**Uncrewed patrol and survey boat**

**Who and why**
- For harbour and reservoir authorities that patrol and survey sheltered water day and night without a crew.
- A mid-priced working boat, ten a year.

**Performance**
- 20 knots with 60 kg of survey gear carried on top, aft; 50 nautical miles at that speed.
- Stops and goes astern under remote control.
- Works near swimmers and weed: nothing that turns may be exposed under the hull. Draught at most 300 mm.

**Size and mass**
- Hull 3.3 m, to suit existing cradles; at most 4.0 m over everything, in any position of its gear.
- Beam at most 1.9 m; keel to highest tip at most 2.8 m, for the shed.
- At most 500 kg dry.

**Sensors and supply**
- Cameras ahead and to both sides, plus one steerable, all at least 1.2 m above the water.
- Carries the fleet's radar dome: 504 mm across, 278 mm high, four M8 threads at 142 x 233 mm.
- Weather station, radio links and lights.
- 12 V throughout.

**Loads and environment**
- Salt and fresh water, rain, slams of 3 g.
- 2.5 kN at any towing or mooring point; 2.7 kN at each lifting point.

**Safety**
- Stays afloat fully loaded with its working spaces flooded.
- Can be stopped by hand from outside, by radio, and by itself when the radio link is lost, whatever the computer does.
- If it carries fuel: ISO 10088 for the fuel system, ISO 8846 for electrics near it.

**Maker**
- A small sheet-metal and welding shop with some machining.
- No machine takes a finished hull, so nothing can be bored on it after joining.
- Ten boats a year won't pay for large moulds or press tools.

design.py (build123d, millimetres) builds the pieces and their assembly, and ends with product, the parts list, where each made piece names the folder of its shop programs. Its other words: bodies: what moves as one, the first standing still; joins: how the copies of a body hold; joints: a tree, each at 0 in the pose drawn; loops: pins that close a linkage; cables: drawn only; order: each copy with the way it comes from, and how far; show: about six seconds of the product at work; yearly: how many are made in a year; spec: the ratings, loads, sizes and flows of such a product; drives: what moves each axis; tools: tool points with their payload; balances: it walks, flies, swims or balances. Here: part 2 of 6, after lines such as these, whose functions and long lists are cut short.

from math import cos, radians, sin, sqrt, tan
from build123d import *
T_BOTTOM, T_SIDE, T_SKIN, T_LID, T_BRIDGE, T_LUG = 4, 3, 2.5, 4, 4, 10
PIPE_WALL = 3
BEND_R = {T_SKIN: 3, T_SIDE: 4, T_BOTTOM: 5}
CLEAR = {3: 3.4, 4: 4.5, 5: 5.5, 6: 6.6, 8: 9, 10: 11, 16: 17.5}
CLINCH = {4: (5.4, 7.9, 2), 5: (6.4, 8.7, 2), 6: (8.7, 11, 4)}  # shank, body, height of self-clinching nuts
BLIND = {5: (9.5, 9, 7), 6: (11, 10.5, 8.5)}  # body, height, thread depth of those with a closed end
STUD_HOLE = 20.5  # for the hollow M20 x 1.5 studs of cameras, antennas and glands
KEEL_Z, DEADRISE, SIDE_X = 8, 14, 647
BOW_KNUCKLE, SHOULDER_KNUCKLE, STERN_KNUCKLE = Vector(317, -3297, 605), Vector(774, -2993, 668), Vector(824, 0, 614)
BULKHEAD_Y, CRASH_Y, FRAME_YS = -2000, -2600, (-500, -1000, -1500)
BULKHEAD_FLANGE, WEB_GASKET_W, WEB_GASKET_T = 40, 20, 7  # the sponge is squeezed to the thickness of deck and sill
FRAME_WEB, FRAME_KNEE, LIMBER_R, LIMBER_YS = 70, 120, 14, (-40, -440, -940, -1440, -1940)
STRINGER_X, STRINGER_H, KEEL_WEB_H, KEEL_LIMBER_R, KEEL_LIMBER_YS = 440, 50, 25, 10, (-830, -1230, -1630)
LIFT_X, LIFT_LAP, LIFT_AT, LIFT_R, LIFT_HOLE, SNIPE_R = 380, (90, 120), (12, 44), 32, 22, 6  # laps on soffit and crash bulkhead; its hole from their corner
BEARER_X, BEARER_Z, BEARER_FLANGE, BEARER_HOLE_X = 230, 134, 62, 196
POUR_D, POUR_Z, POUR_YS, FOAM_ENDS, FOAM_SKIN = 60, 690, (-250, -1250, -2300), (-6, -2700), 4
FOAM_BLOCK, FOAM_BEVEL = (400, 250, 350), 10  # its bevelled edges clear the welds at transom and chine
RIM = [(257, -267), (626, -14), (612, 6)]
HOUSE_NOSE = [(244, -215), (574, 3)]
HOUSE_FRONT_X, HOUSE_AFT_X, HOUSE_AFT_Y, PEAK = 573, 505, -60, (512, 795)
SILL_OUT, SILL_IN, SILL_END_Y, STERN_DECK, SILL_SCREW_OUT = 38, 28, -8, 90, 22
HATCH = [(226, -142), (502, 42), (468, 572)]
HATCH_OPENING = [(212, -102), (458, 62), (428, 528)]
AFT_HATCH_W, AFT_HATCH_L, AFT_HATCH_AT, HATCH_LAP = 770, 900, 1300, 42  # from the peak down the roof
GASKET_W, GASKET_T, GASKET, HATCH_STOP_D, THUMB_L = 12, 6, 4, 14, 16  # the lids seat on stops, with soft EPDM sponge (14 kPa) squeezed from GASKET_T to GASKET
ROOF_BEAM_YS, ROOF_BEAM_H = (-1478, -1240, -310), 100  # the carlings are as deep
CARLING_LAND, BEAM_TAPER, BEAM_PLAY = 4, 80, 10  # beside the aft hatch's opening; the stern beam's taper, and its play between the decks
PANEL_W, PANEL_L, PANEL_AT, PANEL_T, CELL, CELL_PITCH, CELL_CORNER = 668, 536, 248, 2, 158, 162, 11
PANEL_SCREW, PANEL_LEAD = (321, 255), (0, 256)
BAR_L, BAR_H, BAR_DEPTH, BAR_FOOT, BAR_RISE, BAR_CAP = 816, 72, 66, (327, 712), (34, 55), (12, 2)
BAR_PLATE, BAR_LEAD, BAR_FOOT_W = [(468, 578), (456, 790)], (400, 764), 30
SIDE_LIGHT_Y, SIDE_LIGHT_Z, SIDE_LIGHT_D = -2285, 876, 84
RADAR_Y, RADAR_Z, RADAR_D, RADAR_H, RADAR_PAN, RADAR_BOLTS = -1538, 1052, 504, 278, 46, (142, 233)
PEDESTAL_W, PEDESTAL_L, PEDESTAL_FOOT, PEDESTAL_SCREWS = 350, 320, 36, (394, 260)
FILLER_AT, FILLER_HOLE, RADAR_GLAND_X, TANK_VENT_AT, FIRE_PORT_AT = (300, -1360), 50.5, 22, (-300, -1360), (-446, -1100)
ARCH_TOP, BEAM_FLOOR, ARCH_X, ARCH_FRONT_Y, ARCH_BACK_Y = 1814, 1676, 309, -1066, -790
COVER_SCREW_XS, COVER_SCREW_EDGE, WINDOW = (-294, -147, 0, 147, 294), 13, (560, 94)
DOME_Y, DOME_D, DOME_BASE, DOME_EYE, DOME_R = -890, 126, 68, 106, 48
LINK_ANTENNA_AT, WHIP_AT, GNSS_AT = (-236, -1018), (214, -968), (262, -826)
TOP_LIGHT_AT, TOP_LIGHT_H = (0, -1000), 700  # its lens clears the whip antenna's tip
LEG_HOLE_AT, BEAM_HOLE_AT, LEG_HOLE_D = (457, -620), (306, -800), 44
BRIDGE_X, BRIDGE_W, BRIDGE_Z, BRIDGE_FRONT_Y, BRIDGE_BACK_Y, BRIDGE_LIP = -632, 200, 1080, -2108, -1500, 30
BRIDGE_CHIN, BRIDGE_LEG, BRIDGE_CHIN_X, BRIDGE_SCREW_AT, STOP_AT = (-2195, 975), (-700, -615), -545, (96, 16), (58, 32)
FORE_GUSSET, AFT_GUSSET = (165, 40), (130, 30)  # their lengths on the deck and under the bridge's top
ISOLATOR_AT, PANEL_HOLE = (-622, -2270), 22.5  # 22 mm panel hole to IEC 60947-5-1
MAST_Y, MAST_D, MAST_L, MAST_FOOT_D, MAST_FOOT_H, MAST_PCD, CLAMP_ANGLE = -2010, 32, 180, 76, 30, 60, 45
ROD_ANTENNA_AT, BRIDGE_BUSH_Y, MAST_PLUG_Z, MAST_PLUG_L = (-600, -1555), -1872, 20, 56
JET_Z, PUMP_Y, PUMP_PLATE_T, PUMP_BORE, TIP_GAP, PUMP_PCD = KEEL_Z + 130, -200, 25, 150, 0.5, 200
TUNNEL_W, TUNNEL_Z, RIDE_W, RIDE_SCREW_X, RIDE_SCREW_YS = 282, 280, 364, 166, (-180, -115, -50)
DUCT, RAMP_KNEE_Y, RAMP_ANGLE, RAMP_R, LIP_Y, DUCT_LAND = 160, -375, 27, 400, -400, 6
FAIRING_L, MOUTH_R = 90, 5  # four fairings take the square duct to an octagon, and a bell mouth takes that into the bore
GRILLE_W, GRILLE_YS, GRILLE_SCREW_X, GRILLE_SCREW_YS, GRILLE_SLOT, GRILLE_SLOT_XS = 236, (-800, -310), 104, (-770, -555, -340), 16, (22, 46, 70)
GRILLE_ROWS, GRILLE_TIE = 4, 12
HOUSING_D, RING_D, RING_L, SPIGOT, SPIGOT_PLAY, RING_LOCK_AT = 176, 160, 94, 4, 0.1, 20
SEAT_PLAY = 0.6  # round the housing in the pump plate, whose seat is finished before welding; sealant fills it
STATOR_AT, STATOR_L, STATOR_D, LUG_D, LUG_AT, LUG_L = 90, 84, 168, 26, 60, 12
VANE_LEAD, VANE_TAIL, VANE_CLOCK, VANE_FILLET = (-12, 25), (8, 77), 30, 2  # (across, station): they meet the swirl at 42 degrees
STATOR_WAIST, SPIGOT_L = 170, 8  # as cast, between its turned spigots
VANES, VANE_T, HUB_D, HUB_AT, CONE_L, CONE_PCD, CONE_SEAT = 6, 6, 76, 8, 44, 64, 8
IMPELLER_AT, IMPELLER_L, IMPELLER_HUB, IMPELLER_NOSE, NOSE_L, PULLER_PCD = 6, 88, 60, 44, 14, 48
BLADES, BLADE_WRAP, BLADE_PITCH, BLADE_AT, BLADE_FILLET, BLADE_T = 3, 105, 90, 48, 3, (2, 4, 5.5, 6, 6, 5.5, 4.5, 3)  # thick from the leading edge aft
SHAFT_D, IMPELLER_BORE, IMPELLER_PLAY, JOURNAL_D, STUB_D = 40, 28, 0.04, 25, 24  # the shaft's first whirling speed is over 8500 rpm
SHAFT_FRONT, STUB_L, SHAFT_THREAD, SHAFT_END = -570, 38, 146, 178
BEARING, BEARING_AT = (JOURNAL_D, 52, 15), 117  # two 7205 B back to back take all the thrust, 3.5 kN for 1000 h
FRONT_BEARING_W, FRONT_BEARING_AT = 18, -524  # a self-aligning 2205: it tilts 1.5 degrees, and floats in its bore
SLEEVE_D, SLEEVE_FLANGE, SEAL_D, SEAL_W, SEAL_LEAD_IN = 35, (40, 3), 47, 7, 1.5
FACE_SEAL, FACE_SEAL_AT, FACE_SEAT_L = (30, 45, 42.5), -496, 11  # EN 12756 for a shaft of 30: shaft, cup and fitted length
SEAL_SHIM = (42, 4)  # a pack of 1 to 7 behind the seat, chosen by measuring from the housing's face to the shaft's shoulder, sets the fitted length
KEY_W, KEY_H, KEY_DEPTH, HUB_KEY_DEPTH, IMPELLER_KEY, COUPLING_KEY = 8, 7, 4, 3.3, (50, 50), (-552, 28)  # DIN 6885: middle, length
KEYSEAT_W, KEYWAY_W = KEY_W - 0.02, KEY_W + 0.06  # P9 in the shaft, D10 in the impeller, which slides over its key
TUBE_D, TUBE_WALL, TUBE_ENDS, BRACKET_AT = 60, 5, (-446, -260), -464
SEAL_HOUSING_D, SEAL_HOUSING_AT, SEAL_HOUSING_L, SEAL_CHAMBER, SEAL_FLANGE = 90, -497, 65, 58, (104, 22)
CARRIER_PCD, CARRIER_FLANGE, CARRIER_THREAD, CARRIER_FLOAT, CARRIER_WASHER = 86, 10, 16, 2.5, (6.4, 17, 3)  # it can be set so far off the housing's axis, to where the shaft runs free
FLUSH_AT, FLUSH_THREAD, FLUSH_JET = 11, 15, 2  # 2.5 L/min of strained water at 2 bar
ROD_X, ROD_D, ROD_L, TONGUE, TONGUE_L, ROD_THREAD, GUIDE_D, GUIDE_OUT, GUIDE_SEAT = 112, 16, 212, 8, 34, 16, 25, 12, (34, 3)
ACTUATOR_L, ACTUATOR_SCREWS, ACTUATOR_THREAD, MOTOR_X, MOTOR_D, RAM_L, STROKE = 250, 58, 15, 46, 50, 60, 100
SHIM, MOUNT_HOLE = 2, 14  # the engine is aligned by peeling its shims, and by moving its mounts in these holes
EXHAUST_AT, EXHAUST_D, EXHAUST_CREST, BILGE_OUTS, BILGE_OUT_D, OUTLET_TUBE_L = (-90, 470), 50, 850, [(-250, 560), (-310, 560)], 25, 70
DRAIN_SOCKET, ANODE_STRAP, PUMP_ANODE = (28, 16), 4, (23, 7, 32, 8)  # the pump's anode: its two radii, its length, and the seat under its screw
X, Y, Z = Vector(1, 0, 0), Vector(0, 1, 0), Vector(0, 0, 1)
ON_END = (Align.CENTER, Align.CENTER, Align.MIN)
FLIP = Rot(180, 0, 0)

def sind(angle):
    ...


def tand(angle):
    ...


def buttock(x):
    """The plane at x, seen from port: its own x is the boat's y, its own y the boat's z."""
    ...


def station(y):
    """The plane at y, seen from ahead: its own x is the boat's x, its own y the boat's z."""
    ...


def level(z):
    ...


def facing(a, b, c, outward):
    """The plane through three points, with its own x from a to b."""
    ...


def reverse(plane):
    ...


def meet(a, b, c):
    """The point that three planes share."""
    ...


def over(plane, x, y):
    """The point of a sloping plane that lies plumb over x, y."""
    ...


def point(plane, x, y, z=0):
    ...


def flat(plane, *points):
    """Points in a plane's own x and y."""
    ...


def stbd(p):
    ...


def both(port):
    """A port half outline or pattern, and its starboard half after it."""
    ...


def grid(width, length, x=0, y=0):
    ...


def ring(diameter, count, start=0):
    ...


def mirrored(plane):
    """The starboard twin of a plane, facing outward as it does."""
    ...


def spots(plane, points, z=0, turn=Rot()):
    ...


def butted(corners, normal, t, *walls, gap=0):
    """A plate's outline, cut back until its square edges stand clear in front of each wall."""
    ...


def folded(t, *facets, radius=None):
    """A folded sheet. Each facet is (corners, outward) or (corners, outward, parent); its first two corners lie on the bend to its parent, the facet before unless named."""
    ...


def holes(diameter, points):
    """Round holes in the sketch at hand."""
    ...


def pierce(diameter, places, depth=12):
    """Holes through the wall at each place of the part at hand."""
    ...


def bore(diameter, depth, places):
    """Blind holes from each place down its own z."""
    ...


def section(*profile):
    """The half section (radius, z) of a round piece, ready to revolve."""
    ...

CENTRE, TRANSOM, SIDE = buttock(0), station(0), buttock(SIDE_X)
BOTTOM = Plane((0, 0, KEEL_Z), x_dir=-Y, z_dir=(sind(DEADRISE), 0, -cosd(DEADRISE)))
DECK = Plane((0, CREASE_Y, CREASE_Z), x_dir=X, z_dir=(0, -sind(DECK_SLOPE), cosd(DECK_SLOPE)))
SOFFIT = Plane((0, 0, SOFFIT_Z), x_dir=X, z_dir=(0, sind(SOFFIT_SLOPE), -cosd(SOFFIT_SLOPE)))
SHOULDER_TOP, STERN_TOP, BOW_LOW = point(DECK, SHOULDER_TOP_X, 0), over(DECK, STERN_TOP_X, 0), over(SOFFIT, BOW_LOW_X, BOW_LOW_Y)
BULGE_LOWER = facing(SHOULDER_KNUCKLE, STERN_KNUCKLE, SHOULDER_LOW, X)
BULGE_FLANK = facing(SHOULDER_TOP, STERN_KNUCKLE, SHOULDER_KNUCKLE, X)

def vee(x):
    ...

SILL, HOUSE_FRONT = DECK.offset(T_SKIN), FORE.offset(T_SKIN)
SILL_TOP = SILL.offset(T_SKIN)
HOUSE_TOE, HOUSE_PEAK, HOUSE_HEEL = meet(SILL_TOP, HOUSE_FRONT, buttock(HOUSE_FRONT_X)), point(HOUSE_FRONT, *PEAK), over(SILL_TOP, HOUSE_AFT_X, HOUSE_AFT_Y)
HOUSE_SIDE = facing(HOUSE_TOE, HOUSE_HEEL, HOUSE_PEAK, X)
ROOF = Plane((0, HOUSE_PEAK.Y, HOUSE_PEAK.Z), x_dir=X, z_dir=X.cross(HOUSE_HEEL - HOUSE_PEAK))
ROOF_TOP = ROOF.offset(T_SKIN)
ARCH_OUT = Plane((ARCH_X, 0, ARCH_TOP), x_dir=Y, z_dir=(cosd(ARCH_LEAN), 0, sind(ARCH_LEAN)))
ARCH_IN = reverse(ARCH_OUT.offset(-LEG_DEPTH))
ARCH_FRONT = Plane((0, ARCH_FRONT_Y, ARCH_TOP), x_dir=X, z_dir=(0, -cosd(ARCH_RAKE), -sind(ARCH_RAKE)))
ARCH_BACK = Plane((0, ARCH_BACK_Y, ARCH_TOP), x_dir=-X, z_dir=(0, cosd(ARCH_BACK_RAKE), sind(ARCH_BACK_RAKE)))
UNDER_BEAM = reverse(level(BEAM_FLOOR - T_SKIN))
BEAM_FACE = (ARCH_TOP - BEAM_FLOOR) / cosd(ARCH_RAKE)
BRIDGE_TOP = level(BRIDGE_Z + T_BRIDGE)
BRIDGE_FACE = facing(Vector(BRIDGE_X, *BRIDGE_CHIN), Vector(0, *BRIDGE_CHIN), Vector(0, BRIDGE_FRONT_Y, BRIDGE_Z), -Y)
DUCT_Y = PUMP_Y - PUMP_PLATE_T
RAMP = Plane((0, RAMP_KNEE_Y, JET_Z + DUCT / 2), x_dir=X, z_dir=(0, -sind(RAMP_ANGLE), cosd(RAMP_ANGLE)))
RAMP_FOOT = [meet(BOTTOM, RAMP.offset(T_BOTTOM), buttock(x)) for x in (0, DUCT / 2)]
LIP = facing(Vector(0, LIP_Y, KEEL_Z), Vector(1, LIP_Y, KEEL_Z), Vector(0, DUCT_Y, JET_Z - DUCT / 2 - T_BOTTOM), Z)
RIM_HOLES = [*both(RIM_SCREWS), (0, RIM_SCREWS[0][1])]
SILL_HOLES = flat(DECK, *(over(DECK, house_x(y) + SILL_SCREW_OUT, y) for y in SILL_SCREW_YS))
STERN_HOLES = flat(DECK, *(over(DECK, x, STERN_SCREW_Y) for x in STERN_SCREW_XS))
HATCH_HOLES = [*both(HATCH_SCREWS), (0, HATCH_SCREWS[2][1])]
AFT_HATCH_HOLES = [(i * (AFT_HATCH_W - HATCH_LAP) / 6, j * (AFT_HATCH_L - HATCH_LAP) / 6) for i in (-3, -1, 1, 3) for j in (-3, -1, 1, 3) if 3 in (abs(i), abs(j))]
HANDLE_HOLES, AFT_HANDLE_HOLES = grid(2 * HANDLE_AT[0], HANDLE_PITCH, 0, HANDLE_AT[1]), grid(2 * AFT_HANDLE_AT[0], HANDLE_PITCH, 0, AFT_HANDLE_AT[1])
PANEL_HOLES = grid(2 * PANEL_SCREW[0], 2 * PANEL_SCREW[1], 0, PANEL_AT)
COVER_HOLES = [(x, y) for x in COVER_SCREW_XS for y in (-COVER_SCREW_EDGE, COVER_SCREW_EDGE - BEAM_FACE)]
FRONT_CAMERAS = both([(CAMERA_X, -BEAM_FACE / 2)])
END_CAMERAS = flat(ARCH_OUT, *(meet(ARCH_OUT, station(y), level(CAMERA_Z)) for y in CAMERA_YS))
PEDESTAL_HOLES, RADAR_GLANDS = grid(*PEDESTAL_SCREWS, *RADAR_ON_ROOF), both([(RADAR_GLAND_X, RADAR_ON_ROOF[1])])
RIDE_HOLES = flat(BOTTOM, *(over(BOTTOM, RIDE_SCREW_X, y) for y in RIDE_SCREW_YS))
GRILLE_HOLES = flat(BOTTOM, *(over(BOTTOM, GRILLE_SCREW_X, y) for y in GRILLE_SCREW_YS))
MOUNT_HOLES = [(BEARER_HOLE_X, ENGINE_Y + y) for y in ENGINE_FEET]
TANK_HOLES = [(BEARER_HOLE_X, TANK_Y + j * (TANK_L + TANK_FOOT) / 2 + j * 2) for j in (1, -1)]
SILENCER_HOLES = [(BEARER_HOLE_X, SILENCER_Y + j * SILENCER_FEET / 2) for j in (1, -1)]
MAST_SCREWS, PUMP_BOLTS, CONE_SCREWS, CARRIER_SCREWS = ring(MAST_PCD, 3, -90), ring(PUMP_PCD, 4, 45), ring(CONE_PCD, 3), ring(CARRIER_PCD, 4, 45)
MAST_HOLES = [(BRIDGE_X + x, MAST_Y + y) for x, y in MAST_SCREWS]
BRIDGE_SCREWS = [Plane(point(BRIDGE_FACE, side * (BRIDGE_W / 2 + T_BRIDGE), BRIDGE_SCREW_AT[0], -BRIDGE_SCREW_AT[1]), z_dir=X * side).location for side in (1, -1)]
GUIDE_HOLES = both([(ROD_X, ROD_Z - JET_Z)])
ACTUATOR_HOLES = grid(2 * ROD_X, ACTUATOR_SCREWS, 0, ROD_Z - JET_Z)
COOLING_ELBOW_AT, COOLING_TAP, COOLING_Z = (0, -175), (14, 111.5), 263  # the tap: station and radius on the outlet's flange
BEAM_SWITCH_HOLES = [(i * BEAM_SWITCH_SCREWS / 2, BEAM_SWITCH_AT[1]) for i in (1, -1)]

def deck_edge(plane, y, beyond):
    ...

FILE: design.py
def make_keel_web():
    """Runs from the bulkhead up the intake's ramp to the shaft bracket."""
    back, foot, end = RAMP.offset(T_BOTTOM), vee(T_BOTTOM / 2), PUMP_Y + BRACKET_AT - T_BOTTOM
    nose = meet(RAMP, CENTRE, level(foot)) - Y * T_BOTTOM
    with BuildPart() as web:
        with BuildSketch():
            Polygon((BULKHEAD_Y, foot), (meet(back, CENTRE, level(foot)).Y, foot), (end, over(back, 0, end).Z), (end, JET_Z - SEAL_FLANGE[0] / 2 - 2),
                    (nose.Y, foot + KEEL_WEB_H), (BULKHEAD_Y, foot + KEEL_WEB_H), align=None)
            holes(2 * KEEL_LIMBER_R, [(y, foot) for y in KEEL_LIMBER_YS])
        extrude(amount=T_BOTTOM)
    return web.part


def make_shaft_bracket():
    """Stands across the ramp between the intake's walls, and cradles the seal housing."""
    foot = over(RAMP.offset(T_BOTTOM), 0, PUMP_Y + BRACKET_AT).Z
    with BuildPart() as bracket:
        with BuildSketch():
            Polygon(*both([(DUCT / 2, foot), (DUCT / 2, foot + 2 * DUCT_LAND), (SEAL_HOUSING_D / 2 + 10, JET_Z)]), align=None)
            holes(SEAL_HOUSING_D + 0.2, [(0, JET_Z)])
        extrude(amount=T_BOTTOM)
    return bracket.part


def make_bearer():
    """The engine bearer to port; it carries the tank and the silencer too, and its twin the keel pump."""
    under, foot = BEARER_Z - T_BOTTOM, vee(BEARER_X + T_BOTTOM)
    corner = [Vector(BEARER_X, BULKHEAD_Y, under), Vector(BEARER_X, 0, under)]
    with BuildPart() as bearer:
        add(folded(T_BOTTOM, ([*corner, Vector(BEARER_X, 0, foot), Vector(BEARER_X, BULKHEAD_Y, foot)], X), ([*corner, *(p - X * BEARER_FLANGE for p in corner[::-1])], Z)))
        pierce(MOUNT_HOLE, spots(level(BEARER_Z), MOUNT_HOLES))
        pierce(CLINCH[6][0], spots(level(BEARER_Z), TANK_HOLES + SILENCER_HOLES))
        pierce(2 * LIMBER_R, spots(buttock(BEARER_X), [(y, foot) for y in LIMBER_YS]))
    return bearer.part


def make_bearer_stbd():
    return mirror(make_bearer(), Plane.YZ)


def make_foam():
    """Closed-cell foam, poured into the port bulge after welding."""
    with BuildPart() as foam:
        for y in FOAM_ENDS:
            deck, soffit, upper, lower = DECK.offset(-FOAM_SKIN), SOFFIT.offset(-FOAM_SKIN), facing(SHOULDER_TOP, STERN_TOP, STERN_KNUCKLE, X).offset(-FOAM_SKIN), BULGE_LOWER.offset(-FOAM_SKIN)
            at, wall = station(y), SIDE.offset(T_SIDE)
            with BuildSketch(at):
                Polygon(*flat(at, meet(at, wall, soffit), meet(at, lower, soffit), meet(at, lower, BULGE_FLANK.offset(-FOAM_SKIN)), meet(at, upper, deck), meet(at, wall, deck)), align=None)
        loft(ruled=True)
    return foam.part


def make_foam_stbd():
    return mirror(make_foam(), Plane.YZ)


def make_flotation_block():
    """Rigid closed-cell foam; it stands on the stringer in each stern quarter, glued to side plate and transom. With the bulges and the crash compartment, the two keep the swamped boat afloat."""
    with BuildPart() as foam:
        Box(*FOAM_BLOCK, align=ON_END)
        chamfer(foam.edges(), FOAM_BEVEL)
    return foam.part


# ================================================================ deckhouse: one cover, bedded on sealant and screwed to the deck
# The holes for sill and rim screws are marked off the finished hull, by transfer screws in its nuts, and drilled after welding and before painting.
def fore_opening():
    with BuildSketch() as opening:
        Polygon(*both(HATCH_OPENING), align=None)
        fillet(opening.vertices(), 20)
    return opening.sketch


def aft_opening():
    with BuildSketch() as opening:
        RectangleRounded(AFT_HATCH_W - 2 * HATCH_LAP, AFT_HATCH_L - 2 * HATCH_LAP, 40)
    return opening.sketch


def make_house_front():
    with BuildPart() as plate:
        with BuildSketch():
            Polygon(*both([*RIM, *flat(HOUSE_FRONT, HOUSE_TOE), PEAK]), align=None)
            add(fore_opening(), mode=Mode.SUBTRACT)
            holes(CLEAR[6], RIM_HOLES)
            holes(CLINCH[6][0], HATCH_HOLES)
            holes(CLEAR[8], both([BAR_FOOT]))
            holes(CLEAR[8], [BAR_LEAD])
        extrude(amount=T_SKIN)
    return plate.part


def make_bar_plate():
    """Doubles the house front under the light bar, from the fore hatch up to the peak."""
    with BuildPart() as plate:
        with BuildSketch() as outline:
            Polygon(*both(BAR_PLATE), align=None)
            fillet(outline.vertices(), 6)
            holes(CLEAR[8], both([BAR_FOOT]))
            holes(16, [BAR_LEAD])  # clears the grommet
        extrude(amount=T_SKIN)
    return plate.part


def make_rim_strip():
    with BuildPart() as strip:
        with BuildSketch():
            Polygon(*both([*RIM, *HOUSE_NOSE[::-1]]), align=None)
            holes(CLEAR[6], RIM_HOLES)
        extrude(amount=T_SKIN)
    return strip.part


def make_house_roof():
    with BuildPart() as plate:
        with BuildSketch():
            Polygon(*flat(ROOF, *both([HOUSE_PEAK, HOUSE_HEEL])), align=None)
            with Locations((0, AFT_HATCH_AT)):
                add(aft_opening(), mode=Mode.SUBTRACT)
            holes(CLINCH[6][0], [(x, y + AFT_HATCH_AT) for x, y in AFT_HATCH_HOLES])
            holes(CLEAR[6], PEDESTAL_HOLES)
            holes(LEG_HOLE_D, flat(ROOF, *both([over(ROOF, *LEG_HOLE_AT)])))
            holes(FILLER_HOLE, flat(ROOF, over(ROOF, *FILLER_AT), over(ROOF, *FIRE_PORT_AT)))
            holes(STUD_HOLE, RADAR_GLANDS + flat(ROOF, over(ROOF, *TANK_VENT_AT)))
        extrude(amount=T_SKIN)
    return plate.part


SIDE_LIGHT_AT = flat(HOUSE_SIDE, meet(HOUSE_SIDE, station(SIDE_LIGHT_Y), level(SIDE_LIGHT_Z)))


def make_house_side():
    with BuildPart() as plate:
        with BuildSketch():
            Polygon(*flat(HOUSE_SIDE, *butted([HOUSE_TOE, HOUSE_HEEL, HOUSE_PEAK], HOUSE_SIDE.z_dir, T_SKIN, SILL_TOP, station(HOUSE_AFT_Y - 40), reverse(station(HOUSE_TOE.Y + 10)))), align=None)
            holes(STUD_HOLE, SIDE_LIGHT_AT)
        extrude(amount=T_SKIN)
    return plate.part


def make_side_sill():
    ends = (HOUSE_TOE.Y + 1, SILL_END_Y)
    with BuildPart() as sill:
        with BuildSketch():
            Polygon(*flat(SILL, *(deck_edge(SILL, y, SILL_OUT) for y in ends), *(deck_edge(SILL, y, -SILL_IN) for y in ends[::-1])), align=None)
            holes(CLEAR[6], SILL_HOLES)
        extrude(amount=T_SKIN)
    return sill.part


def make_stern_sill():
    with BuildPart() as sill:
        with BuildSketch():
            Polygon(*flat(SILL, *both([deck_edge(SILL, -STERN_DECK, -SILL_IN), deck_edge(SILL, SILL_END_Y, -SILL_IN)])), align=None)
            holes(CLEAR[6], STERN_HOLES)
        extrude(amount=T_SKIN)
    return sill.part


def across_house(y, foot):
    """The corners of a plate across the deckhouse, from the plane of its foot up to the roof."""
    return both([meet(station(y), HOUSE_SIDE, plane) for plane in (foot, ROOF)])


def roof_beam(y):
    with BuildPart() as beam:
        with BuildSketch():
            Polygon(*flat(station(y), *butted(across_house(y, ROOF.offset(-ROOF_BEAM_H)), -Y, T_SIDE, reverse(HOUSE_SIDE), reverse(mirrored(HOUSE_SIDE)))), align=None)
        extrude(amount=T_SIDE)
    return beam.part


def make_house_web():
    """Carries the roof, and closes the bulkhead up to it: its flange lies on both sills, and between them on the gasket."""
    web, rim = (across_house(y, SILL_TOP.offset(T_SIDE)) for y in (BULKHEAD_Y, BULKHEAD_Y + BULKHEAD_FLANGE))
    with BuildPart() as plate:
        add(folded(T_SIDE, (web, -Y), ([web[0], web[-1], rim[-1], rim[0]], -Z)))
    return plate.part


def make_radar_beam():
    return roof_beam(ROOF_BEAM_YS[0])


def make_hatch_beam():
    return roof_beam(ROOF_BEAM_YS[1])


def make_stern_beam():
    """Behind the aft hatch. Its ends stand on the sills, and it deepens between the decks."""
    y = ROOF_BEAM_YS[2]
    (foot, top, *_), step = across_house(y, SILL_TOP), deck_edge(SILL_TOP, y, -SILL_IN - BEAM_PLAY)
    corners = both([over(ROOF.offset(-ROOF_BEAM_H), step.X - BEAM_TAPER, y), step, foot, top])
    with BuildPart() as beam:
        with BuildSketch():
            Polygon(*flat(station(y), *butted(corners, -Y, T_SIDE, reverse(HOUSE_SIDE), reverse(mirrored(HOUSE_SIDE)))), align=None)
        extrude(amount=T_SIDE)
    return beam.part


CARLING = buttock(AFT_HATCH_W / 2 - HATCH_LAP + CARLING_LAND)


def make_hatch_carling():
    """Stitch-welded under the aft hatch's gasket: it leads the payload into hatch beam and stern beam. Its snipes pass their beads."""
    fore, aft = ROOF_BEAM_YS[1], ROOF_BEAM_YS[2] - T_SIDE
    depths = [(fore, 0), (fore, ROOF_BEAM_H), (aft, ROOF_BEAM_H), (aft, 0)]
    corners = flat(CARLING, *(over(ROOF.offset(-depth), 0, y) for y, depth in depths))
    with BuildPart() as carling:
        with BuildSketch():
            Polygon(*corners, align=None)
            holes(2 * SNIPE_R, [corners[0], corners[-1]])
        extrude(amount=T_SIDE)
    return carling.part


def make_hatch_frame():
    """Under the fore hatch's gasket: it keeps the seat flat between the screws."""
    with BuildPart() as doubler:
        with BuildSketch() as outline:
            Polygon(*both(HATCH), align=None)
            fillet(outline.vertices(), 6)
            add(fore_opening(), mode=Mode.SUBTRACT)
            holes(BLIND[6][0] + 2, HATCH_HOLES)
        extrude(amount=T_LUG)
    return doubler.part


def make_fore_hatch():
    with BuildPart() as hatch:
        with BuildSketch() as outline:
            Polygon(*both(HATCH), align=None)
            fillet(outline.vertices(), 6)
            holes(CLEAR[6], HATCH_HOLES)
            holes(CLEAR[8], HANDLE_HOLES + [(PANEL_LEAD[0], PANEL_AT + PANEL_LEAD[1])])
            holes(CLINCH[4][0], PANEL_HOLES)
        extrude(amount=T_LID)
    return hatch.part


def make_aft_hatch():
    with BuildPart() as hatch:
        with BuildSketch():
            RectangleRounded(AFT_HATCH_W, AFT_HATCH_L, 20)
            holes(CLEAR[6], AFT_HATCH_HOLES)
            holes(CLEAR[8], AFT_HANDLE_HOLES)
        extrude(amount=T_LID)
    return hatch.part


def gasket(opening):
    """A strip of sponge round an opening, inside the ring of screws."""
    with BuildPart() as strip:
        with BuildSketch():
            add(opening)
            offset(amount=GASKET_W)
            add(opening, mode=Mode.SUBTRACT)
        extrude(amount=GASKET_T)
    return strip.part


def make_fore_gasket():
    return gasket(fore_opening())


def make_aft_gasket():
    return gasket(aft_opening())


def make_radar_pedestal():
    ends, x, seat = (RADAR_Y - PEDESTAL_L / 2, RADAR_Y + PEDESTAL_L / 2), PEDESTAL_W / 2, level(RADAR_Z - T_SIDE)
    top, root, toe = ([over(plane, reach, y) for y in ends] for plane, reach in ((seat, x), (ROOF_TOP, x), (ROOF_TOP, x + PEDESTAL_FOOT + T_SIDE)))
    leg, foot = [*top, *root[::-1]], [*root, *toe[::-1]]
    with BuildPart() as pedestal:
        add(folded(T_SIDE, (both(top), Z), (leg, X, 0), (foot, Z), ([*map(stbd, leg)], -X, 0), ([*map(stbd, foot)], Z)))
        pierce(CLEAR[8], spots(seat, grid(*RADAR_BOLTS, 0, RADAR_Y)))
        pierce(2 * RADAR_GLAND_X + STUD_HOLE, spots(seat, [(0, RADAR_Y)]))
        pierce(CLINCH[6][0], spots(ROOF_TOP, PEDESTAL_HOLES))
    return pedestal.part


# ================================================================ arch and instrument bridge
def make_arch_leg():
    """The outside of the port leg, with its front and back folded in."""
    facets = [(ARCH_OUT, ARCH_FRONT, ARCH_BACK), (ARCH_FRONT, ARCH_OUT, ARCH_IN), (ARCH_BACK, ARCH_OUT, ARCH_IN)]
    outlines = [[meet(face, edge, end.offset(0.05 + max(0, -T_SKIN * face.z_dir.dot(end.z_dir)))) for edge, end in ((one, UNDER_BEAM), (one, ROOF_TOP), (other, ROOF_TOP), (other, UNDER_BEAM))] for face, one, other in facets]
    with BuildPart() as leg:
        add(folded(T_SKIN, (outlines[0], ARCH_OUT.z_dir), (outlines[1], ARCH_FRONT.z_dir, 0), (outlines[2], ARCH_BACK.z_dir, 0)))
    return leg.part


def make_arch_leg_stbd():
    return mirror(make_arch_leg(), Plane.YZ)


def make_leg_plate():
    corners = [meet(ARCH_IN, edge, end) for edge, end in ((ARCH_FRONT, UNDER_BEAM), (ARCH_FRONT, ROOF_TOP), (ARCH_BACK, ROOF_TOP), (ARCH_BACK, UNDER_BEAM))]
    with BuildPart() as plate:
        with BuildSketch():
            Polygon(*flat(ARCH_IN, *butted(corners, ARCH_IN.z_dir, T_SKIN, UNDER_BEAM, ROOF_TOP)), align=None)
        extrude(amount=T_SKIN)
    return plate.part


BEAM_LOW, BEAM_HIGH = ([meet(ARCH_OUT, face, level(z)) for face in (ARCH_FRONT, ARCH_BACK)] for z in (BEAM_FLOOR, ARCH_TOP))


def make_beam_floor():
    """The beam's underside, with its two ends folded up."""
    end = [*BEAM_LOW, *BEAM_HIGH[::-1]]
    with BuildPart() as floor:
        add(folded(T_SKIN, (both(BEAM_LOW), -Z), (end, X, 0), ([*map(stbd, end)], -X, 0)))
        pierce(STUD_HOLE, [*spots(ARCH_OUT, END_CAMERAS), *spots(mirrored(ARCH_OUT), [(-u, v) for u, v in END_CAMERAS]), Pos(0, DOME_Y, BEAM_FLOOR)])
        pierce(LEG_HOLE_D, spots(level(BEAM_FLOOR), both([BEAM_HOLE_AT])), T_SKIN)
        pierce(CLEAR[5], spots(level(BEAM_FLOOR), BEAM_SWITCH_HOLES))
    return floor.part


def make_beam_top():
    ridge = [BEAM_HIGH[1], stbd(BEAM_HIGH[1])]
    with BuildPart() as top:
        add(folded(T_SKIN, (both(BEAM_HIGH), Z), ([*ridge, stbd(BEAM_LOW[1]), BEAM_LOW[1]], Y)))
        pierce(STUD_HOLE, spots(level(ARCH_TOP), [LINK_ANTENNA_AT, WHIP_AT, GNSS_AT, TOP_LIGHT_AT]))
    return top.part


def make_beam_front():
    with BuildPart() as plate:
        with BuildSketch() as outline:
            Polygon(*flat(ARCH_FRONT, *both([BEAM_LOW[0], BEAM_HIGH[0]])), align=None)
            fillet(outline.vertices().group_by(Axis.Y)[0], 2 * BEND_R[T_SKIN])
            with Locations((0, -BEAM_FACE / 2)):
                RectangleRounded(*WINDOW, 16, mode=Mode.SUBTRACT)
            holes(CLINCH[5][0], COVER_HOLES)
        extrude(amount=T_SKIN)
    return plate.part


def make_beam_cover():
    with BuildPart() as cover:
        with BuildSketch() as outline:
            Polygon(*flat(ARCH_FRONT, *both([BEAM_LOW[0], BEAM_HIGH[0]])), align=None)
            fillet(outline.vertices(), 3)
            holes(CLEAR[5], COVER_HOLES)
            holes(STUD_HOLE, FRONT_CAMERAS)
        extrude(amount=T_SKIN)
    return cover.part


def make_bridge():
    """One strip: front leg, sloping face for the stop button and top, each with two lips, and back leg."""
    left, right, deck = BRIDGE_X - BRIDGE_W / 2, BRIDGE_X + BRIDGE_W / 2, DECK.offset(T_SKIN + 0.2)
    across = lambda y, z, xs=(left, right): [Vector(x, y, z) for x in xs]
    brow, chin = across(BRIDGE_FRONT_Y, BRIDGE_Z), across(*BRIDGE_CHIN, (BRIDGE_LEG[0], BRIDGE_CHIN_X))
    jaw = [p + (b - p) * 0.72 for p, b in zip(brow, across(*BRIDGE_CHIN))]
    down = (jaw[0] - brow[0]).normalized()
    leg = lambda y, z: [*across(y, z, BRIDGE_LEG), *(over(deck, x, y) for x in BRIDGE_LEG[::-1])]
    lip = lambda x: [Vector(x, y, z) for y, z in ((BRIDGE_FRONT_Y + 20, BRIDGE_Z), (BRIDGE_BACK_Y - 20, BRIDGE_Z), (BRIDGE_BACK_Y - 20, BRIDGE_Z - BRIDGE_LIP), (BRIDGE_FRONT_Y + 20, BRIDGE_Z - BRIDGE_LIP))]
    cheek = lambda k: [p - BRIDGE_FACE.z_dir * depth for p, depth in ((brow[k] + down * 20, 0), (jaw[k], 0), (jaw[k], BRIDGE_LIP), (brow[k] + down * 20, BRIDGE_LIP))]
    with BuildPart() as bridge:
        add(folded(T_BRIDGE, ([*brow, *across(BRIDGE_BACK_Y, BRIDGE_Z)[::-1]], Z), (lip(left), -X, 0), (lip(right), X, 0),
                   ([*brow, jaw[1], chin[1], chin[0], jaw[0]], -Y, 0), (leg(*BRIDGE_CHIN), -Y), (leg(BRIDGE_BACK_Y, BRIDGE_Z), Y, 0), (cheek(0), -X, 3), (cheek(1), X, 3)))
        pierce(PANEL_HOLE, spots(BRIDGE_FACE, [STOP_AT]))
        pierce(5, BRIDGE_SCREWS, T_BRIDGE)
        pierce(STUD_HOLE, spots(BRIDGE_TOP, [ROD_ANTENNA_AT]))
        pierce(CLEAR[8], spots(BRIDGE_TOP, [(BRIDGE_X, BRIDGE_BUSH_Y), (BRIDGE_X, MAST_Y)]))  # the second drains the mast
        pierce(CLINCH[5][0], spots(BRIDGE_TOP, MAST_HOLES))
    return bridge.part


GUSSETS = buttock(-SIDE_X - (T_SIDE + T_BRIDGE) / 2)


def gusset(corners, foot, head):
    """Inside a leg of the bridge and over the side plate, round the bridge's corners from the leg up to its top."""
    leg, top = corners[0][0], corners[-1][0]
    with BuildPart() as plate:
        with BuildSketch() as outline:
            Polygon(*((y, over(SILL, 0, y).Z) for y in (leg + foot, leg)), *corners, (top + head, BRIDGE_Z), align=None)
            fillet(outline.vertices().filter_by(lambda v: (round(v.X), round(v.Y)) in corners), BEND_R[T_BRIDGE] + 1)
        extrude(amount=T_BRIDGE)
    return plate.part


def make_fore_gusset():
    return gusset([BRIDGE_CHIN, (BRIDGE_FRONT_Y, BRIDGE_Z)], *FORE_GUSSET)


def make_aft_gusset():
    return gusset([(BRIDGE_BACK_Y, BRIDGE_Z)], -AFT_GUSSET[0], -AFT_GUSSET[1])


# ================================================================ intake and tunnel
def make_intake_ramp():
    """The duct's roof: level at the pump plate, rolled down to a point at the keel."""
    knee = [point(RAMP, i * DUCT / 2, 0) for i in (1, -1)]
    tip, corner = (p - RAMP.z_dir * T_BOTTOM for p in RAMP_FOOT)
    shaft = flat(RAMP, meet(RAMP.offset(T_BOTTOM / 2), CENTRE, level(JET_Z)))
    with BuildPart() as ramp:
        add(folded(T_BOTTOM, ([*knee[::-1], corner, tip, stbd(corner)], Z), ([*knee, *(Vector(p.X, DUCT_Y, p.Z) for p in knee[::-1])], Z), radius=RAMP_R))
        with BuildSketch(RAMP), Locations(*shaft):
            Ellipse(TUBE_D / 2 + 0.6, (TUBE_D / sind(RAMP_ANGLE) + T_BOTTOM / tand(RAMP_ANGLE)) / 2 + 0.4)
        extrude(amount=T_BOTTOM, mode=Mode.SUBTRACT)
    return ramp.part


def make_intake_lip():
    corners = [over(LIP, 0, LIP_Y), *both([meet(BOTTOM, LIP, buttock(DUCT / 2)), over(LIP, DUCT / 2, DUCT_Y)])]
    with BuildPart() as lip:
        with BuildSketch():
            Polygon(*flat(LIP, *butted(corners, LIP.z_dir, T_BOTTOM, station(DUCT_Y))), align=None)
        extrude(amount=T_BOTTOM)
    return lip.part


def make_intake_wall():
    foot, top, edge = vee(DUCT / 2 + T_BOTTOM), JET_Z + DUCT / 2 + T_BOTTOM + DUCT_LAND, RAMP.offset(T_BOTTOM + DUCT_LAND)
    toe, knee = meet(RAMP, CENTRE, level(foot)).Y - 14, meet(edge, CENTRE, level(top)).Y
    with BuildPart() as wall:
        with BuildSketch() as outline:
            Polygon((DUCT_Y, foot), (DUCT_Y, top), (knee, top), (toe, over(edge, 0, toe).Z), (toe, foot), align=None)
            fillet(outline.vertices().filter_by(lambda v: abs(v.X - knee) < 0.1), RAMP_R + T_BOTTOM + DUCT_LAND)
            holes(8, [(DUCT_Y - 14, foot + 10)])  # drains the room under the lip
        extrude(amount=T_BOTTOM)
    return wall.part


DUCT_WALL, DUCT_END, DUCT_FLOOR, FAIRING_SIDE = reverse(buttock(DUCT / 2)), station(DUCT_Y), LIP.offset(T_BOTTOM), DUCT / 2 * (1 - tand(22.5))
ROLL_Y = RAMP_KNEE_Y + RAMP_R * tand(RAMP_ANGLE / 2)  # ahead of this the duct's roof falls away
FAIRING_TIP = Vector(DUCT / 2, DUCT_Y - FAIRING_L, JET_Z + DUCT / 2 - RAMP_R + sqrt(RAMP_R**2 - (ROLL_Y - DUCT_Y + FAIRING_L) ** 2))
DUCT_ROOF = facing(Vector(0, DUCT_Y, JET_Z + DUCT / 2), Vector(DUCT / 2, DUCT_Y, JET_Z + DUCT / 2), FAIRING_TIP, -Z)
FAIRING_CORNERS = [[Vector(DUCT / 2, DUCT_Y, JET_Z + up * (DUCT / 2 - FAIRING_SIDE)), over(plate, DUCT / 2 - FAIRING_SIDE, DUCT_Y), over(plate, DUCT / 2, DUCT_Y - FAIRING_L)]
                   for plate, up in ((DUCT_ROOF, 1), (DUCT_FLOOR, -1))]
FAIRINGS = [facing(*corners, X) for corners in FAIRING_CORNERS]


def fairing(k, plate):
    """A triangle across a corner of the duct; the pump's bolt holes vent the room behind it."""
    with BuildPart() as triangle:
        with BuildSketch():
            Polygon(*flat(FAIRINGS[k], *butted(FAIRING_CORNERS[k], FAIRINGS[k].z_dir, T_SKIN, DUCT_WALL, plate, DUCT_END)), align=None)
        extrude(amount=T_SKIN)
    return triangle.part


def make_upper_fairing():
    return fairing(0, DUCT_ROOF)


def make_lower_fairing():
    return fairing(1, DUCT_FLOOR)


def make_tunnel():
    x, foot, ends = TUNNEL_W / 2, vee(TUNNEL_W / 2 + T_BOTTOM), (DUCT_Y, 0)
    top = [Vector(x, y, TUNNEL_Z) for y in ends]
    wall = [*top, *(Vector(x, y, foot) for y in ends[::-1])]
    with BuildPart() as tunnel:
        add(folded(T_BOTTOM, (both(top), Z), (wall, X, 0), ([*map(stbd, wall)], -X, 0)))
        pierce(STUD_HOLE, spots(level(TUNNEL_Z), [COOLING_ELBOW_AT]))
    return tunnel.part


GUIDE_LEAD_IN = 1  # at 30 degrees, for the guide's O-ring
PLATE_X, PLATE_CORNER_R = TUNNEL_W / 2 - 0.2, BEND_R[T_BOTTOM] + 1
PLATE_CORNERS = [(0, KEEL_Z - JET_Z), *both([(PLATE_X, vee(PLATE_X) - JET_Z), (PLATE_X, TUNNEL_Z - JET_Z - 0.2)])]

def make_pump_plate():
    """Closes the duct, centres the pump and carries the rod guides and actuators."""
    with BuildPart() as plate:
        with BuildSketch() as outline:
            Polygon(*PLATE_CORNERS, align=None)
            fillet(outline.vertices().group_by(Axis.Y)[-1], PLATE_CORNER_R)
            holes(PUMP_BORE, [(0, 0)])
            holes(10, PUMP_BOLTS)
            holes(GUIDE_D, GUIDE_HOLES)
        extrude(amount=-PUMP_PLATE_T)
        fillet(plate.edges().group_by(Axis.Z)[0].filter_by(GeomType.CIRCLE).sort_by(SortBy.RADIUS)[-1], MOUTH_R)
        bore(HOUSING_D + SEAT_PLAY, SPIGOT, [Pos()])
        dry_side = level(-PUMP_PLATE_T)
        bore(*GUIDE_SEAT, spots(dry_side, GUIDE_HOLES, turn=FLIP))
        with Locations(*spots(dry_side, GUIDE_HOLES, GUIDE_SEAT[1])):
            Cone(GUIDE_D / 2 + GUIDE_LEAD_IN, GUIDE_D / 2, GUIDE_LEAD_IN / tand(30), align=ON_END, mode=Mode.SUBTRACT)
        bore(6, ACTUATOR_THREAD, spots(dry_side, ACTUATOR_HOLES, turn=FLIP))  # blind, since the other side is wet
        bore(5, ACTUATOR_THREAD + 3, spots(dry_side, ACTUATOR_HOLES, turn=FLIP))
    return plate.part


def under_keel(width, ends):
    """A plate folded to lie under the V of the bottom."""
    skin = BOTTOM.offset(T_BOTTOM)
    half = [*(over(skin, 0, y) for y in ends), *(over(skin, width / 2, y) for y in ends[::-1])]
    return folded(T_BOTTOM, (half, -Z), ([*map(stbd, half)], -Z))


def make_grille():
    with BuildPart() as grille:
        add(under_keel(GRILLE_W, GRILLE_YS))
        for x in GRILLE_SLOT_XS:
            ends = flat(BOTTOM, meet(BOTTOM, RAMP, buttock(x)), meet(BOTTOM, LIP, buttock(x)))
            pitch = (ends[0][0] - ends[1][0] + GRILLE_TIE) / GRILLE_ROWS
            for plane, side in ((BOTTOM, 1), (mirrored(BOTTOM), -1)):
                with BuildSketch(plane), Locations((side * (ends[0][0] + ends[1][0]) / 2, ends[0][1])), GridLocations(pitch, 0, GRILLE_ROWS, 1):
                    SlotOverall(pitch - GRILLE_TIE, GRILLE_SLOT)
                extrude(amount=2 * T_BOTTOM, mode=Mode.SUBTRACT)
        pierce(CLEAR[6], on_both_sides(BOTTOM, GRILLE_HOLES))
    return grille.part


def make_ride_plate():
    with BuildPart() as plate:
        add(under_keel(RIDE_W, (DUCT_Y, 40)))
        pierce(CLEAR[6], on_both_sides(BOTTOM, RIDE_HOLES))
    return plate.part


def on_both_sides(plane, points, z=0, turn=Rot()):
    return [*spots(plane, points, z, turn), *spots(mirrored(plane), [(-x, y) for x, y in points], z, turn)]


def tube(diameter, wall, length):
    with BuildPart() as piece:
        with BuildSketch():
            Circle(diameter / 2)
            Circle(diameter / 2 - wall, mode=Mode.SUBTRACT)
        extrude(amount=length)
    return piece.part


def make_shaft_tube():
    return tube(TUBE_D, TUBE_WALL, TUBE_ENDS[1] - TUBE_ENDS[0])


def make_exhaust_outlet():
    return tube(EXHAUST_D, PIPE_WALL, OUTLET_TUBE_L)


def make_bilge_outlet():
    return tube(BILGE_OUT_D, PIPE_WALL, OUTLET_TUBE_L)


# ================================================================ pump; each half section is (radius, station)
C = 0.5  # lead-in chamfer
R_BEARING, R_SEAL = BEARING[1] / 2, SEAL_D / 2
R_LOG, R_FLANGE, R_CHAMBER, TUBE_SEAT = SEAL_HOUSING_D / 2, SEAL_FLANGE[0] / 2, SEAL_CHAMBER / 2, TUBE_ENDS[0] - SEAL_HOUSING_AT
SEAL_HOUSING_OUT = [(R_FLANGE - 1, 0), (R_FLANGE, 1), (R_FLANGE, SEAL_FLANGE[1]), (R_LOG, SEAL_FLANGE[1]), (R_LOG, SEAL_HOUSING_L - 26), (TUBE_D / 2 + 5, SEAL_HOUSING_L - 14), (TUBE_D / 2 + 5, SEAL_HOUSING_L)]
SEAL_HOUSING_SOCKET = [(TUBE_D / 2 + 0.2 + C, SEAL_HOUSING_L), (TUBE_D / 2 + 0.2, SEAL_HOUSING_L - C), (TUBE_D / 2 + 0.2, TUBE_SEAT), (TUBE_D / 2 - TUBE_WALL, TUBE_SEAT)]
SEAL_HOUSING_IN = [(R_CHAMBER + C, 0), (R_CHAMBER, C), (R_CHAMBER, TUBE_SEAT - 7), (TUBE_D / 2 - TUBE_WALL, TUBE_SEAT - 3)]
FACE_RING, FACE_GROOVE = (64, 2.5), (69, 3.4, 1.9)  # the O-ring in its face; outer diameter, width and depth of its groove
FLUSH_SEAT, TAP_SEAT_D = R_FLANGE - 1, 16
FLUSH_PORT = Pos(0, FLUSH_SEAT, FLUSH_AT) * Rot(-90, 0, 0)


def make_seal_housing():
    """The face seal's chamber. The flush enters at the top of its closed end, and carries heat and air past the seal's faces down the shaft tube."""
    with BuildPart() as housing:
        revolve(section(*SEAL_HOUSING_OUT, *SEAL_HOUSING_SOCKET, *SEAL_HOUSING_IN[::-1]), Axis.Z)
        bore(6, CARRIER_THREAD, spots(level(0), CARRIER_SCREWS, turn=FLIP))
        bore(5, CARRIER_THREAD + 3, spots(level(0), CARRIER_SCREWS, turn=FLIP))
        outer, width, depth = FACE_GROOVE
        revolve(section((outer / 2 - width, 0), (outer / 2, 0), (outer / 2, depth), (outer / 2 - width, depth)), Axis.Z, mode=Mode.SUBTRACT)
        bore(TAP_SEAT_D, 5, [FLUSH_PORT * FLIP])
        bore(12, FLUSH_THREAD, [FLUSH_PORT])
        bore(10.3, FLUSH_THREAD + 3, [FLUSH_PORT])
        bore(FLUSH_JET, FLUSH_SEAT, [FLUSH_PORT])
    return housing.part


BEARING_FLOAT, R_FLOAT, R_SPIGOT, R_DRAIN = 3, R_BEARING + 0.015, R_CHAMBER - CARRIER_FLOAT - C, 19.5  # the outer ring slides in a G7 bore
CARRIER_FRONT, CARRIER_STOP = (FRONT_BEARING_AT - SEAL_HOUSING_AT + reach for reach in (-BEARING_FLOAT, FRONT_BEARING_W + BEARING_FLOAT))
CARRIER_SEAT = FACE_SEAL_AT - SEAL_HOUSING_AT
CARRIER_BACK = CARRIER_SEAT + FACE_SEAT_L
CARRIER_HOLE, WEEP_D, WEEP_AT = 6 + 2 * CARRIER_FLOAT, 4, -3.5
CARRIER_BODY = [(R_BEARING + 4, CARRIER_FRONT), (R_BEARING + 5, CARRIER_FRONT + 1), (R_BEARING + 5, -CARRIER_FLANGE), (R_FLANGE, -CARRIER_FLANGE)]
CARRIER_SPIGOT = [(R_SPIGOT - C, CARRIER_BACK), (R_SPIGOT, CARRIER_BACK - C), (R_SPIGOT, 0), (R_FLANGE, 0)]
CARRIER_BORE = [(R_FLOAT + 1, CARRIER_FRONT), (R_FLOAT, CARRIER_FRONT + 1), (R_FLOAT, CARRIER_STOP), (R_DRAIN, CARRIER_STOP)]
CARRIER_CUP = [(FACE_SEAL[1] / 2 + 0.7, CARRIER_BACK), (FACE_SEAL[1] / 2, CARRIER_BACK - 2), (FACE_SEAL[1] / 2, CARRIER_SEAT), (R_DRAIN, CARRIER_SEAT)]


def make_bearing_carrier():
    """Holds the face seal's head and the front bearing; what passes the seal weeps out between them. The bearing centres it on the shaft before its screws are drawn tight."""
    with BuildPart() as carrier:
        revolve(section(*CARRIER_BODY, *CARRIER_SPIGOT[::-1], *CARRIER_CUP, *CARRIER_BORE[::-1]), Axis.Z)
        pierce(CARRIER_HOLE, spots(level(0), CARRIER_SCREWS), CARRIER_FLANGE)
        bore(WEEP_D, R_FLANGE, [Pos(0, -R_FLANGE, WEEP_AT) * Rot(90, 0, 0)])
    return carrier.part


HOUSING_L = RING_L + SPIGOT
R_RECESS = (STATOR_D + SPIGOT_PLAY) / 2
HOUSING_OUT = [(HOUSING_D / 2 - C, 0), (HOUSING_D / 2, C), (HOUSING_D / 2, HOUSING_L - C), (HOUSING_D / 2 - C, HOUSING_L)]
HOUSING_IN = [(R_RECESS + C, HOUSING_L), (R_RECESS, HOUSING_L - C), (R_RECESS, RING_L), (RING_D / 2 + C, RING_L), (RING_D / 2, RING_L - C), (RING_D / 2, 0)]
RING_LOCK = Pos(0, HOUSING_D / 2, RING_LOCK_AT) * Rot(-90, 0, 0)  # a set screw keeps the ring from turning when cold water shrinks it
RING_LOCK_HOLE = 6.2


def make_impeller_housing():
    with BuildPart() as housing:
        revolve(section(*HOUSING_OUT, *HOUSING_IN), Axis.Z)
        bore(6, (HOUSING_D - PUMP_BORE) / 2, [RING_LOCK])
    return housing.part


R_RING = RING_D / 2 + 0.04  # 0.08 tight in the housing
RING_OUT = [(R_RING - 1, 0), (R_RING, 2), (R_RING, RING_L)]
RING_IN = [(PUMP_BORE / 2 + C, RING_L), (PUMP_BORE / 2, RING_L - C), (PUMP_BORE / 2, 0)]


def make_wear_ring():
    with BuildPart() as liner:
        revolve(section(*RING_OUT, *RING_IN), Axis.Z)
        bore(RING_LOCK_HOLE, HOUSING_D / 2, [RING_LOCK])
    return liner.part


R_TIP = PUMP_BORE / 2 - TIP_GAP
R_IMPELLER = IMPELLER_BORE / 2
KEYWAY_TO, PULLER_HOLES, PULLER_THREAD = R_IMPELLER + HUB_KEY_DEPTH, ring(PULLER_PCD, 2), 12
IMPELLER_IN = [(R_IMPELLER + 1, 0), (R_IMPELLER, 1), (R_IMPELLER, IMPELLER_L)]


def blade_station(k):
    """The radial plane of a blade's section k, with its origin on the axis at the blade's mid thickness. The blades are left-handed: the engine turns anticlockwise, seen from astern."""
    turn = BLADE_WRAP * k / (len(BLADE_T) - 1)
    return Plane(Rot(0, 0, -turn) * Pos(0, 0, BLADE_AT + BLADE_PITCH * turn / 360) * Plane.XZ.location)


def impeller_casting(stock=0):
    """Hub and blades; stock is left on the tips and the hub's ends."""
    hub, nose, root, tip = IMPELLER_HUB / 2, IMPELLER_NOSE / 2, IMPELLER_HUB / 2 + BLADE_FILLET, R_TIP + 3
    with BuildPart() as blade:
        for k, t in enumerate(BLADE_T):
            with BuildSketch(blade_station(k)):
                with BuildLine():
                    run = Polyline((root, t / 2), (tip, t / 2), (tip, -t / 2), (root, -t / 2))
                    flares = [TangentArc(run @ end, (hub - 0.5, side * (t / 2 + BLADE_FILLET)), tangent=(-1, 0)) for end, side in ((0, 1), (1, -1))]
                    Polyline(flares[0] @ 1, (hub - 4, 0), flares[1] @ 1)
                make_face()
        loft()
        Cylinder(R_TIP + stock, IMPELLER_L, align=ON_END, mode=Mode.INTERSECT)
    with BuildPart() as casting:
        revolve(section((0, -stock), (nose - stock * (hub - nose) / NOSE_L, -stock), (hub, NOSE_L), (hub, IMPELLER_L + stock), (0, IMPELLER_L + stock)), Axis.Z)
        with PolarLocations(0, BLADES):
            add(blade.part)
    return casting.part


def make_impeller():
    """With two M6 holes for a puller. It is balanced to G6.3 by grinding its hub, which isn't drawn"""
    with BuildPart() as impeller:
        add(impeller_casting())
        revolve(section((0, 0), *IMPELLER_IN, (0, IMPELLER_L)), Axis.Z, mode=Mode.SUBTRACT)
        with BuildSketch():
            Rectangle(KEYWAY_W, KEYWAY_TO, align=(Align.CENTER, Align.MIN))
        extrude(amount=IMPELLER_L, mode=Mode.SUBTRACT)
        bore(6, PULLER_THREAD, spots(level(IMPELLER_L), PULLER_HOLES))
        bore(5, PULLER_THREAD + 3, spots(level(IMPELLER_L), PULLER_HOLES))
    return impeller.part


HUB_SEAT, SEAL_STOP, R_SHOULDER = BEARING_AT - STATOR_AT, HUB_AT + SEAL_LEAD_IN + 2 * SEAL_W, SLEEVE_D / 2 + 2
HUB_IN = [(R_BEARING + 1, STATOR_L), (R_BEARING, STATOR_L - 2), (R_BEARING, HUB_SEAT), (R_BEARING - 5, HUB_SEAT), (R_BEARING - 5, HUB_SEAT - 1), (R_SHOULDER, HUB_SEAT - 1)]
HUB_SEALS = [(R_SEAL + 0.6, HUB_AT), (R_SEAL, HUB_AT + SEAL_LEAD_IN), (R_SEAL, SEAL_STOP), (R_SHOULDER, SEAL_STOP)]  # the water presses both seals against this shoulder
CONE_SCREW_DEPTH, CONE_POCKET = 14, 10


VANE_SPAN = (PUMP_BORE - HUB_D) / 2 + 8


def vane_plane(k):
    return Plane(Rot(0, 0, 360 * k / VANES + VANE_CLOCK) * buttock(HUB_D / 2 - 6).location)


def vane_camber():
    """In line with the shaft at the trailing edge, and set into the impeller's swirl at the leading edge."""
    return Edge.make_tangent_arc(VANE_TAIL, (0, -1), VANE_LEAD)


def stator_casting(stock=0, hub_bore=2 * R_SHOULDER):
    """Ring, hub, vanes and bolt lugs; stock is left on both ends and on the spigots."""
    with BuildPart() as casting:
        with BuildSketch(level(-stock)):
            Circle(STATOR_D / 2 + stock)
            Circle(PUMP_BORE / 2, mode=Mode.SUBTRACT)
        extrude(amount=STATOR_L + 2 * stock)
        with BuildSketch(level(SPIGOT_L)):
            Circle(STATOR_WAIST / 2)
            Circle(PUMP_BORE / 2, mode=Mode.SUBTRACT)
        extrude(amount=STATOR_L - 2 * SPIGOT_L)
        revolve(section((hub_bore / 2, HUB_AT), (IMPELLER_HUB / 2, HUB_AT), (HUB_D / 2, HUB_AT + 10), (HUB_D / 2, STATOR_L + stock), (hub_bore / 2, STATOR_L + stock)), Axis.Z)
        for k in range(VANES):
            with BuildSketch(vane_plane(k)):
                SlotArc(vane_camber(), VANE_T)
            extrude(amount=VANE_SPAN)
        with BuildSketch(level(LUG_AT)):
            with PolarLocations(PUMP_PCD / 2, 4, 45):
                Circle(LUG_D / 2)
                Rectangle((PUMP_PCD - PUMP_BORE) / 2 - 4, LUG_D, align=(Align.MAX, Align.CENTER))
        extrude(amount=LUG_L)
        walls = casting.faces().filter_by(lambda f: f.geom_type == GeomType.CYLINDER and f.radius in (HUB_D / 2, PUMP_BORE / 2, STATOR_WAIST / 2))
        fillet([edge for wall in walls for root in wall.inner_wires() for edge in root.edges()], VANE_FILLET)
    return casting.part


def make_stator():
    with BuildPart() as stator:
        add(stator_casting())
        revolve(section(*HUB_IN, *HUB_SEALS[::-1], (0, HUB_AT), (0, STATOR_L)), Axis.Z, mode=Mode.SUBTRACT)
        pierce(CLEAR[10], spots(level(LUG_AT), PUMP_BOLTS), LUG_L)
        bore(5, CONE_SCREW_DEPTH, spots(level(STATOR_L), CONE_SCREWS))
        bore(4.2, CONE_SCREW_DEPTH + 3, spots(level(STATOR_L), CONE_SCREWS))
    return stator.part


CONE_SPIGOT = STATOR_L - HUB_SEAT - 2 * BEARING[2] - 0.1
CONE_GROOVE = (47.8, 3.4, -10)  # root, width and place for an O-ring 47 x 2.5
R_CONE = R_BEARING - 0.03
CONE_FRONT = [(R_CONE - 1, -CONE_SPIGOT), (R_CONE, 1 - CONE_SPIGOT), (R_CONE, 0), (HUB_D / 2, 0), (HUB_D / 2, CONE_SEAT)]
CONE_BACK = [(HUB_D / 2, CONE_SEAT), (HUB_D / 2 - 6, 28), (PUMP_ANODE[0], CONE_L)]
CONE_IN = [(22.5, -CONE_SPIGOT), (22, C - CONE_SPIGOT), (22, -20), (19.5, -17.5), (19.5, 7)]
CONE_THREAD = 14


def make_tail_cone():
    """Its spigot stands 0.1 behind the outer rings, and its O-ring keeps their grease in and the water out. The pump's anode is its tip."""
    with BuildPart() as cone:
        revolve(section(*CONE_FRONT, *CONE_BACK[1:], (0, CONE_L), (0, CONE_IN[-1][1]), *CONE_IN[::-1]), Axis.Z)
        bore(6, CONE_THREAD, [Pos(0, 0, CONE_L)])
        bore(5, CONE_THREAD + 3, [Pos(0, 0, CONE_L)])
        root, width, at = CONE_GROOVE
        revolve(section((root / 2, at), (R_BEARING, at), (R_BEARING, at + width), (root / 2, at + width)), Axis.Z, mode=Mode.SUBTRACT)
        pierce(CLEAR[5], spots(level(CONE_SEAT), CONE_SCREWS), CONE_SEAT)
        with BuildSketch(level(CONE_SEAT)), PolarLocations(CONE_PCD / 2 + CONE_POCKET, len(CONE_SCREWS)):
            SlotCenterToCenter(2 * CONE_POCKET, CONE_POCKET)
        extrude(amount=CONE_L, mode=Mode.SUBTRACT)
    return cone.part


R_JOURNAL, R_STUB, R_FACE_SEAL, R_SEAT, R_THREAD, RELIEF, RELIEF_D = JOURNAL_D / 2, STUB_D / 2, FACE_SEAL[0] / 2, (IMPELLER_BORE - IMPELLER_PLAY) / 2, 10, 3, 17.7
STUB_END, FRONT_SHOULDER, SEAL_SHOULDER, SEAT_END = SHAFT_FRONT + STUB_L, FRONT_BEARING_AT + FRONT_BEARING_W, FACE_SEAL_AT + FACE_SEAL[2] + SEAL_SHIM[1], IMPELLER_AT + IMPELLER_L - 1
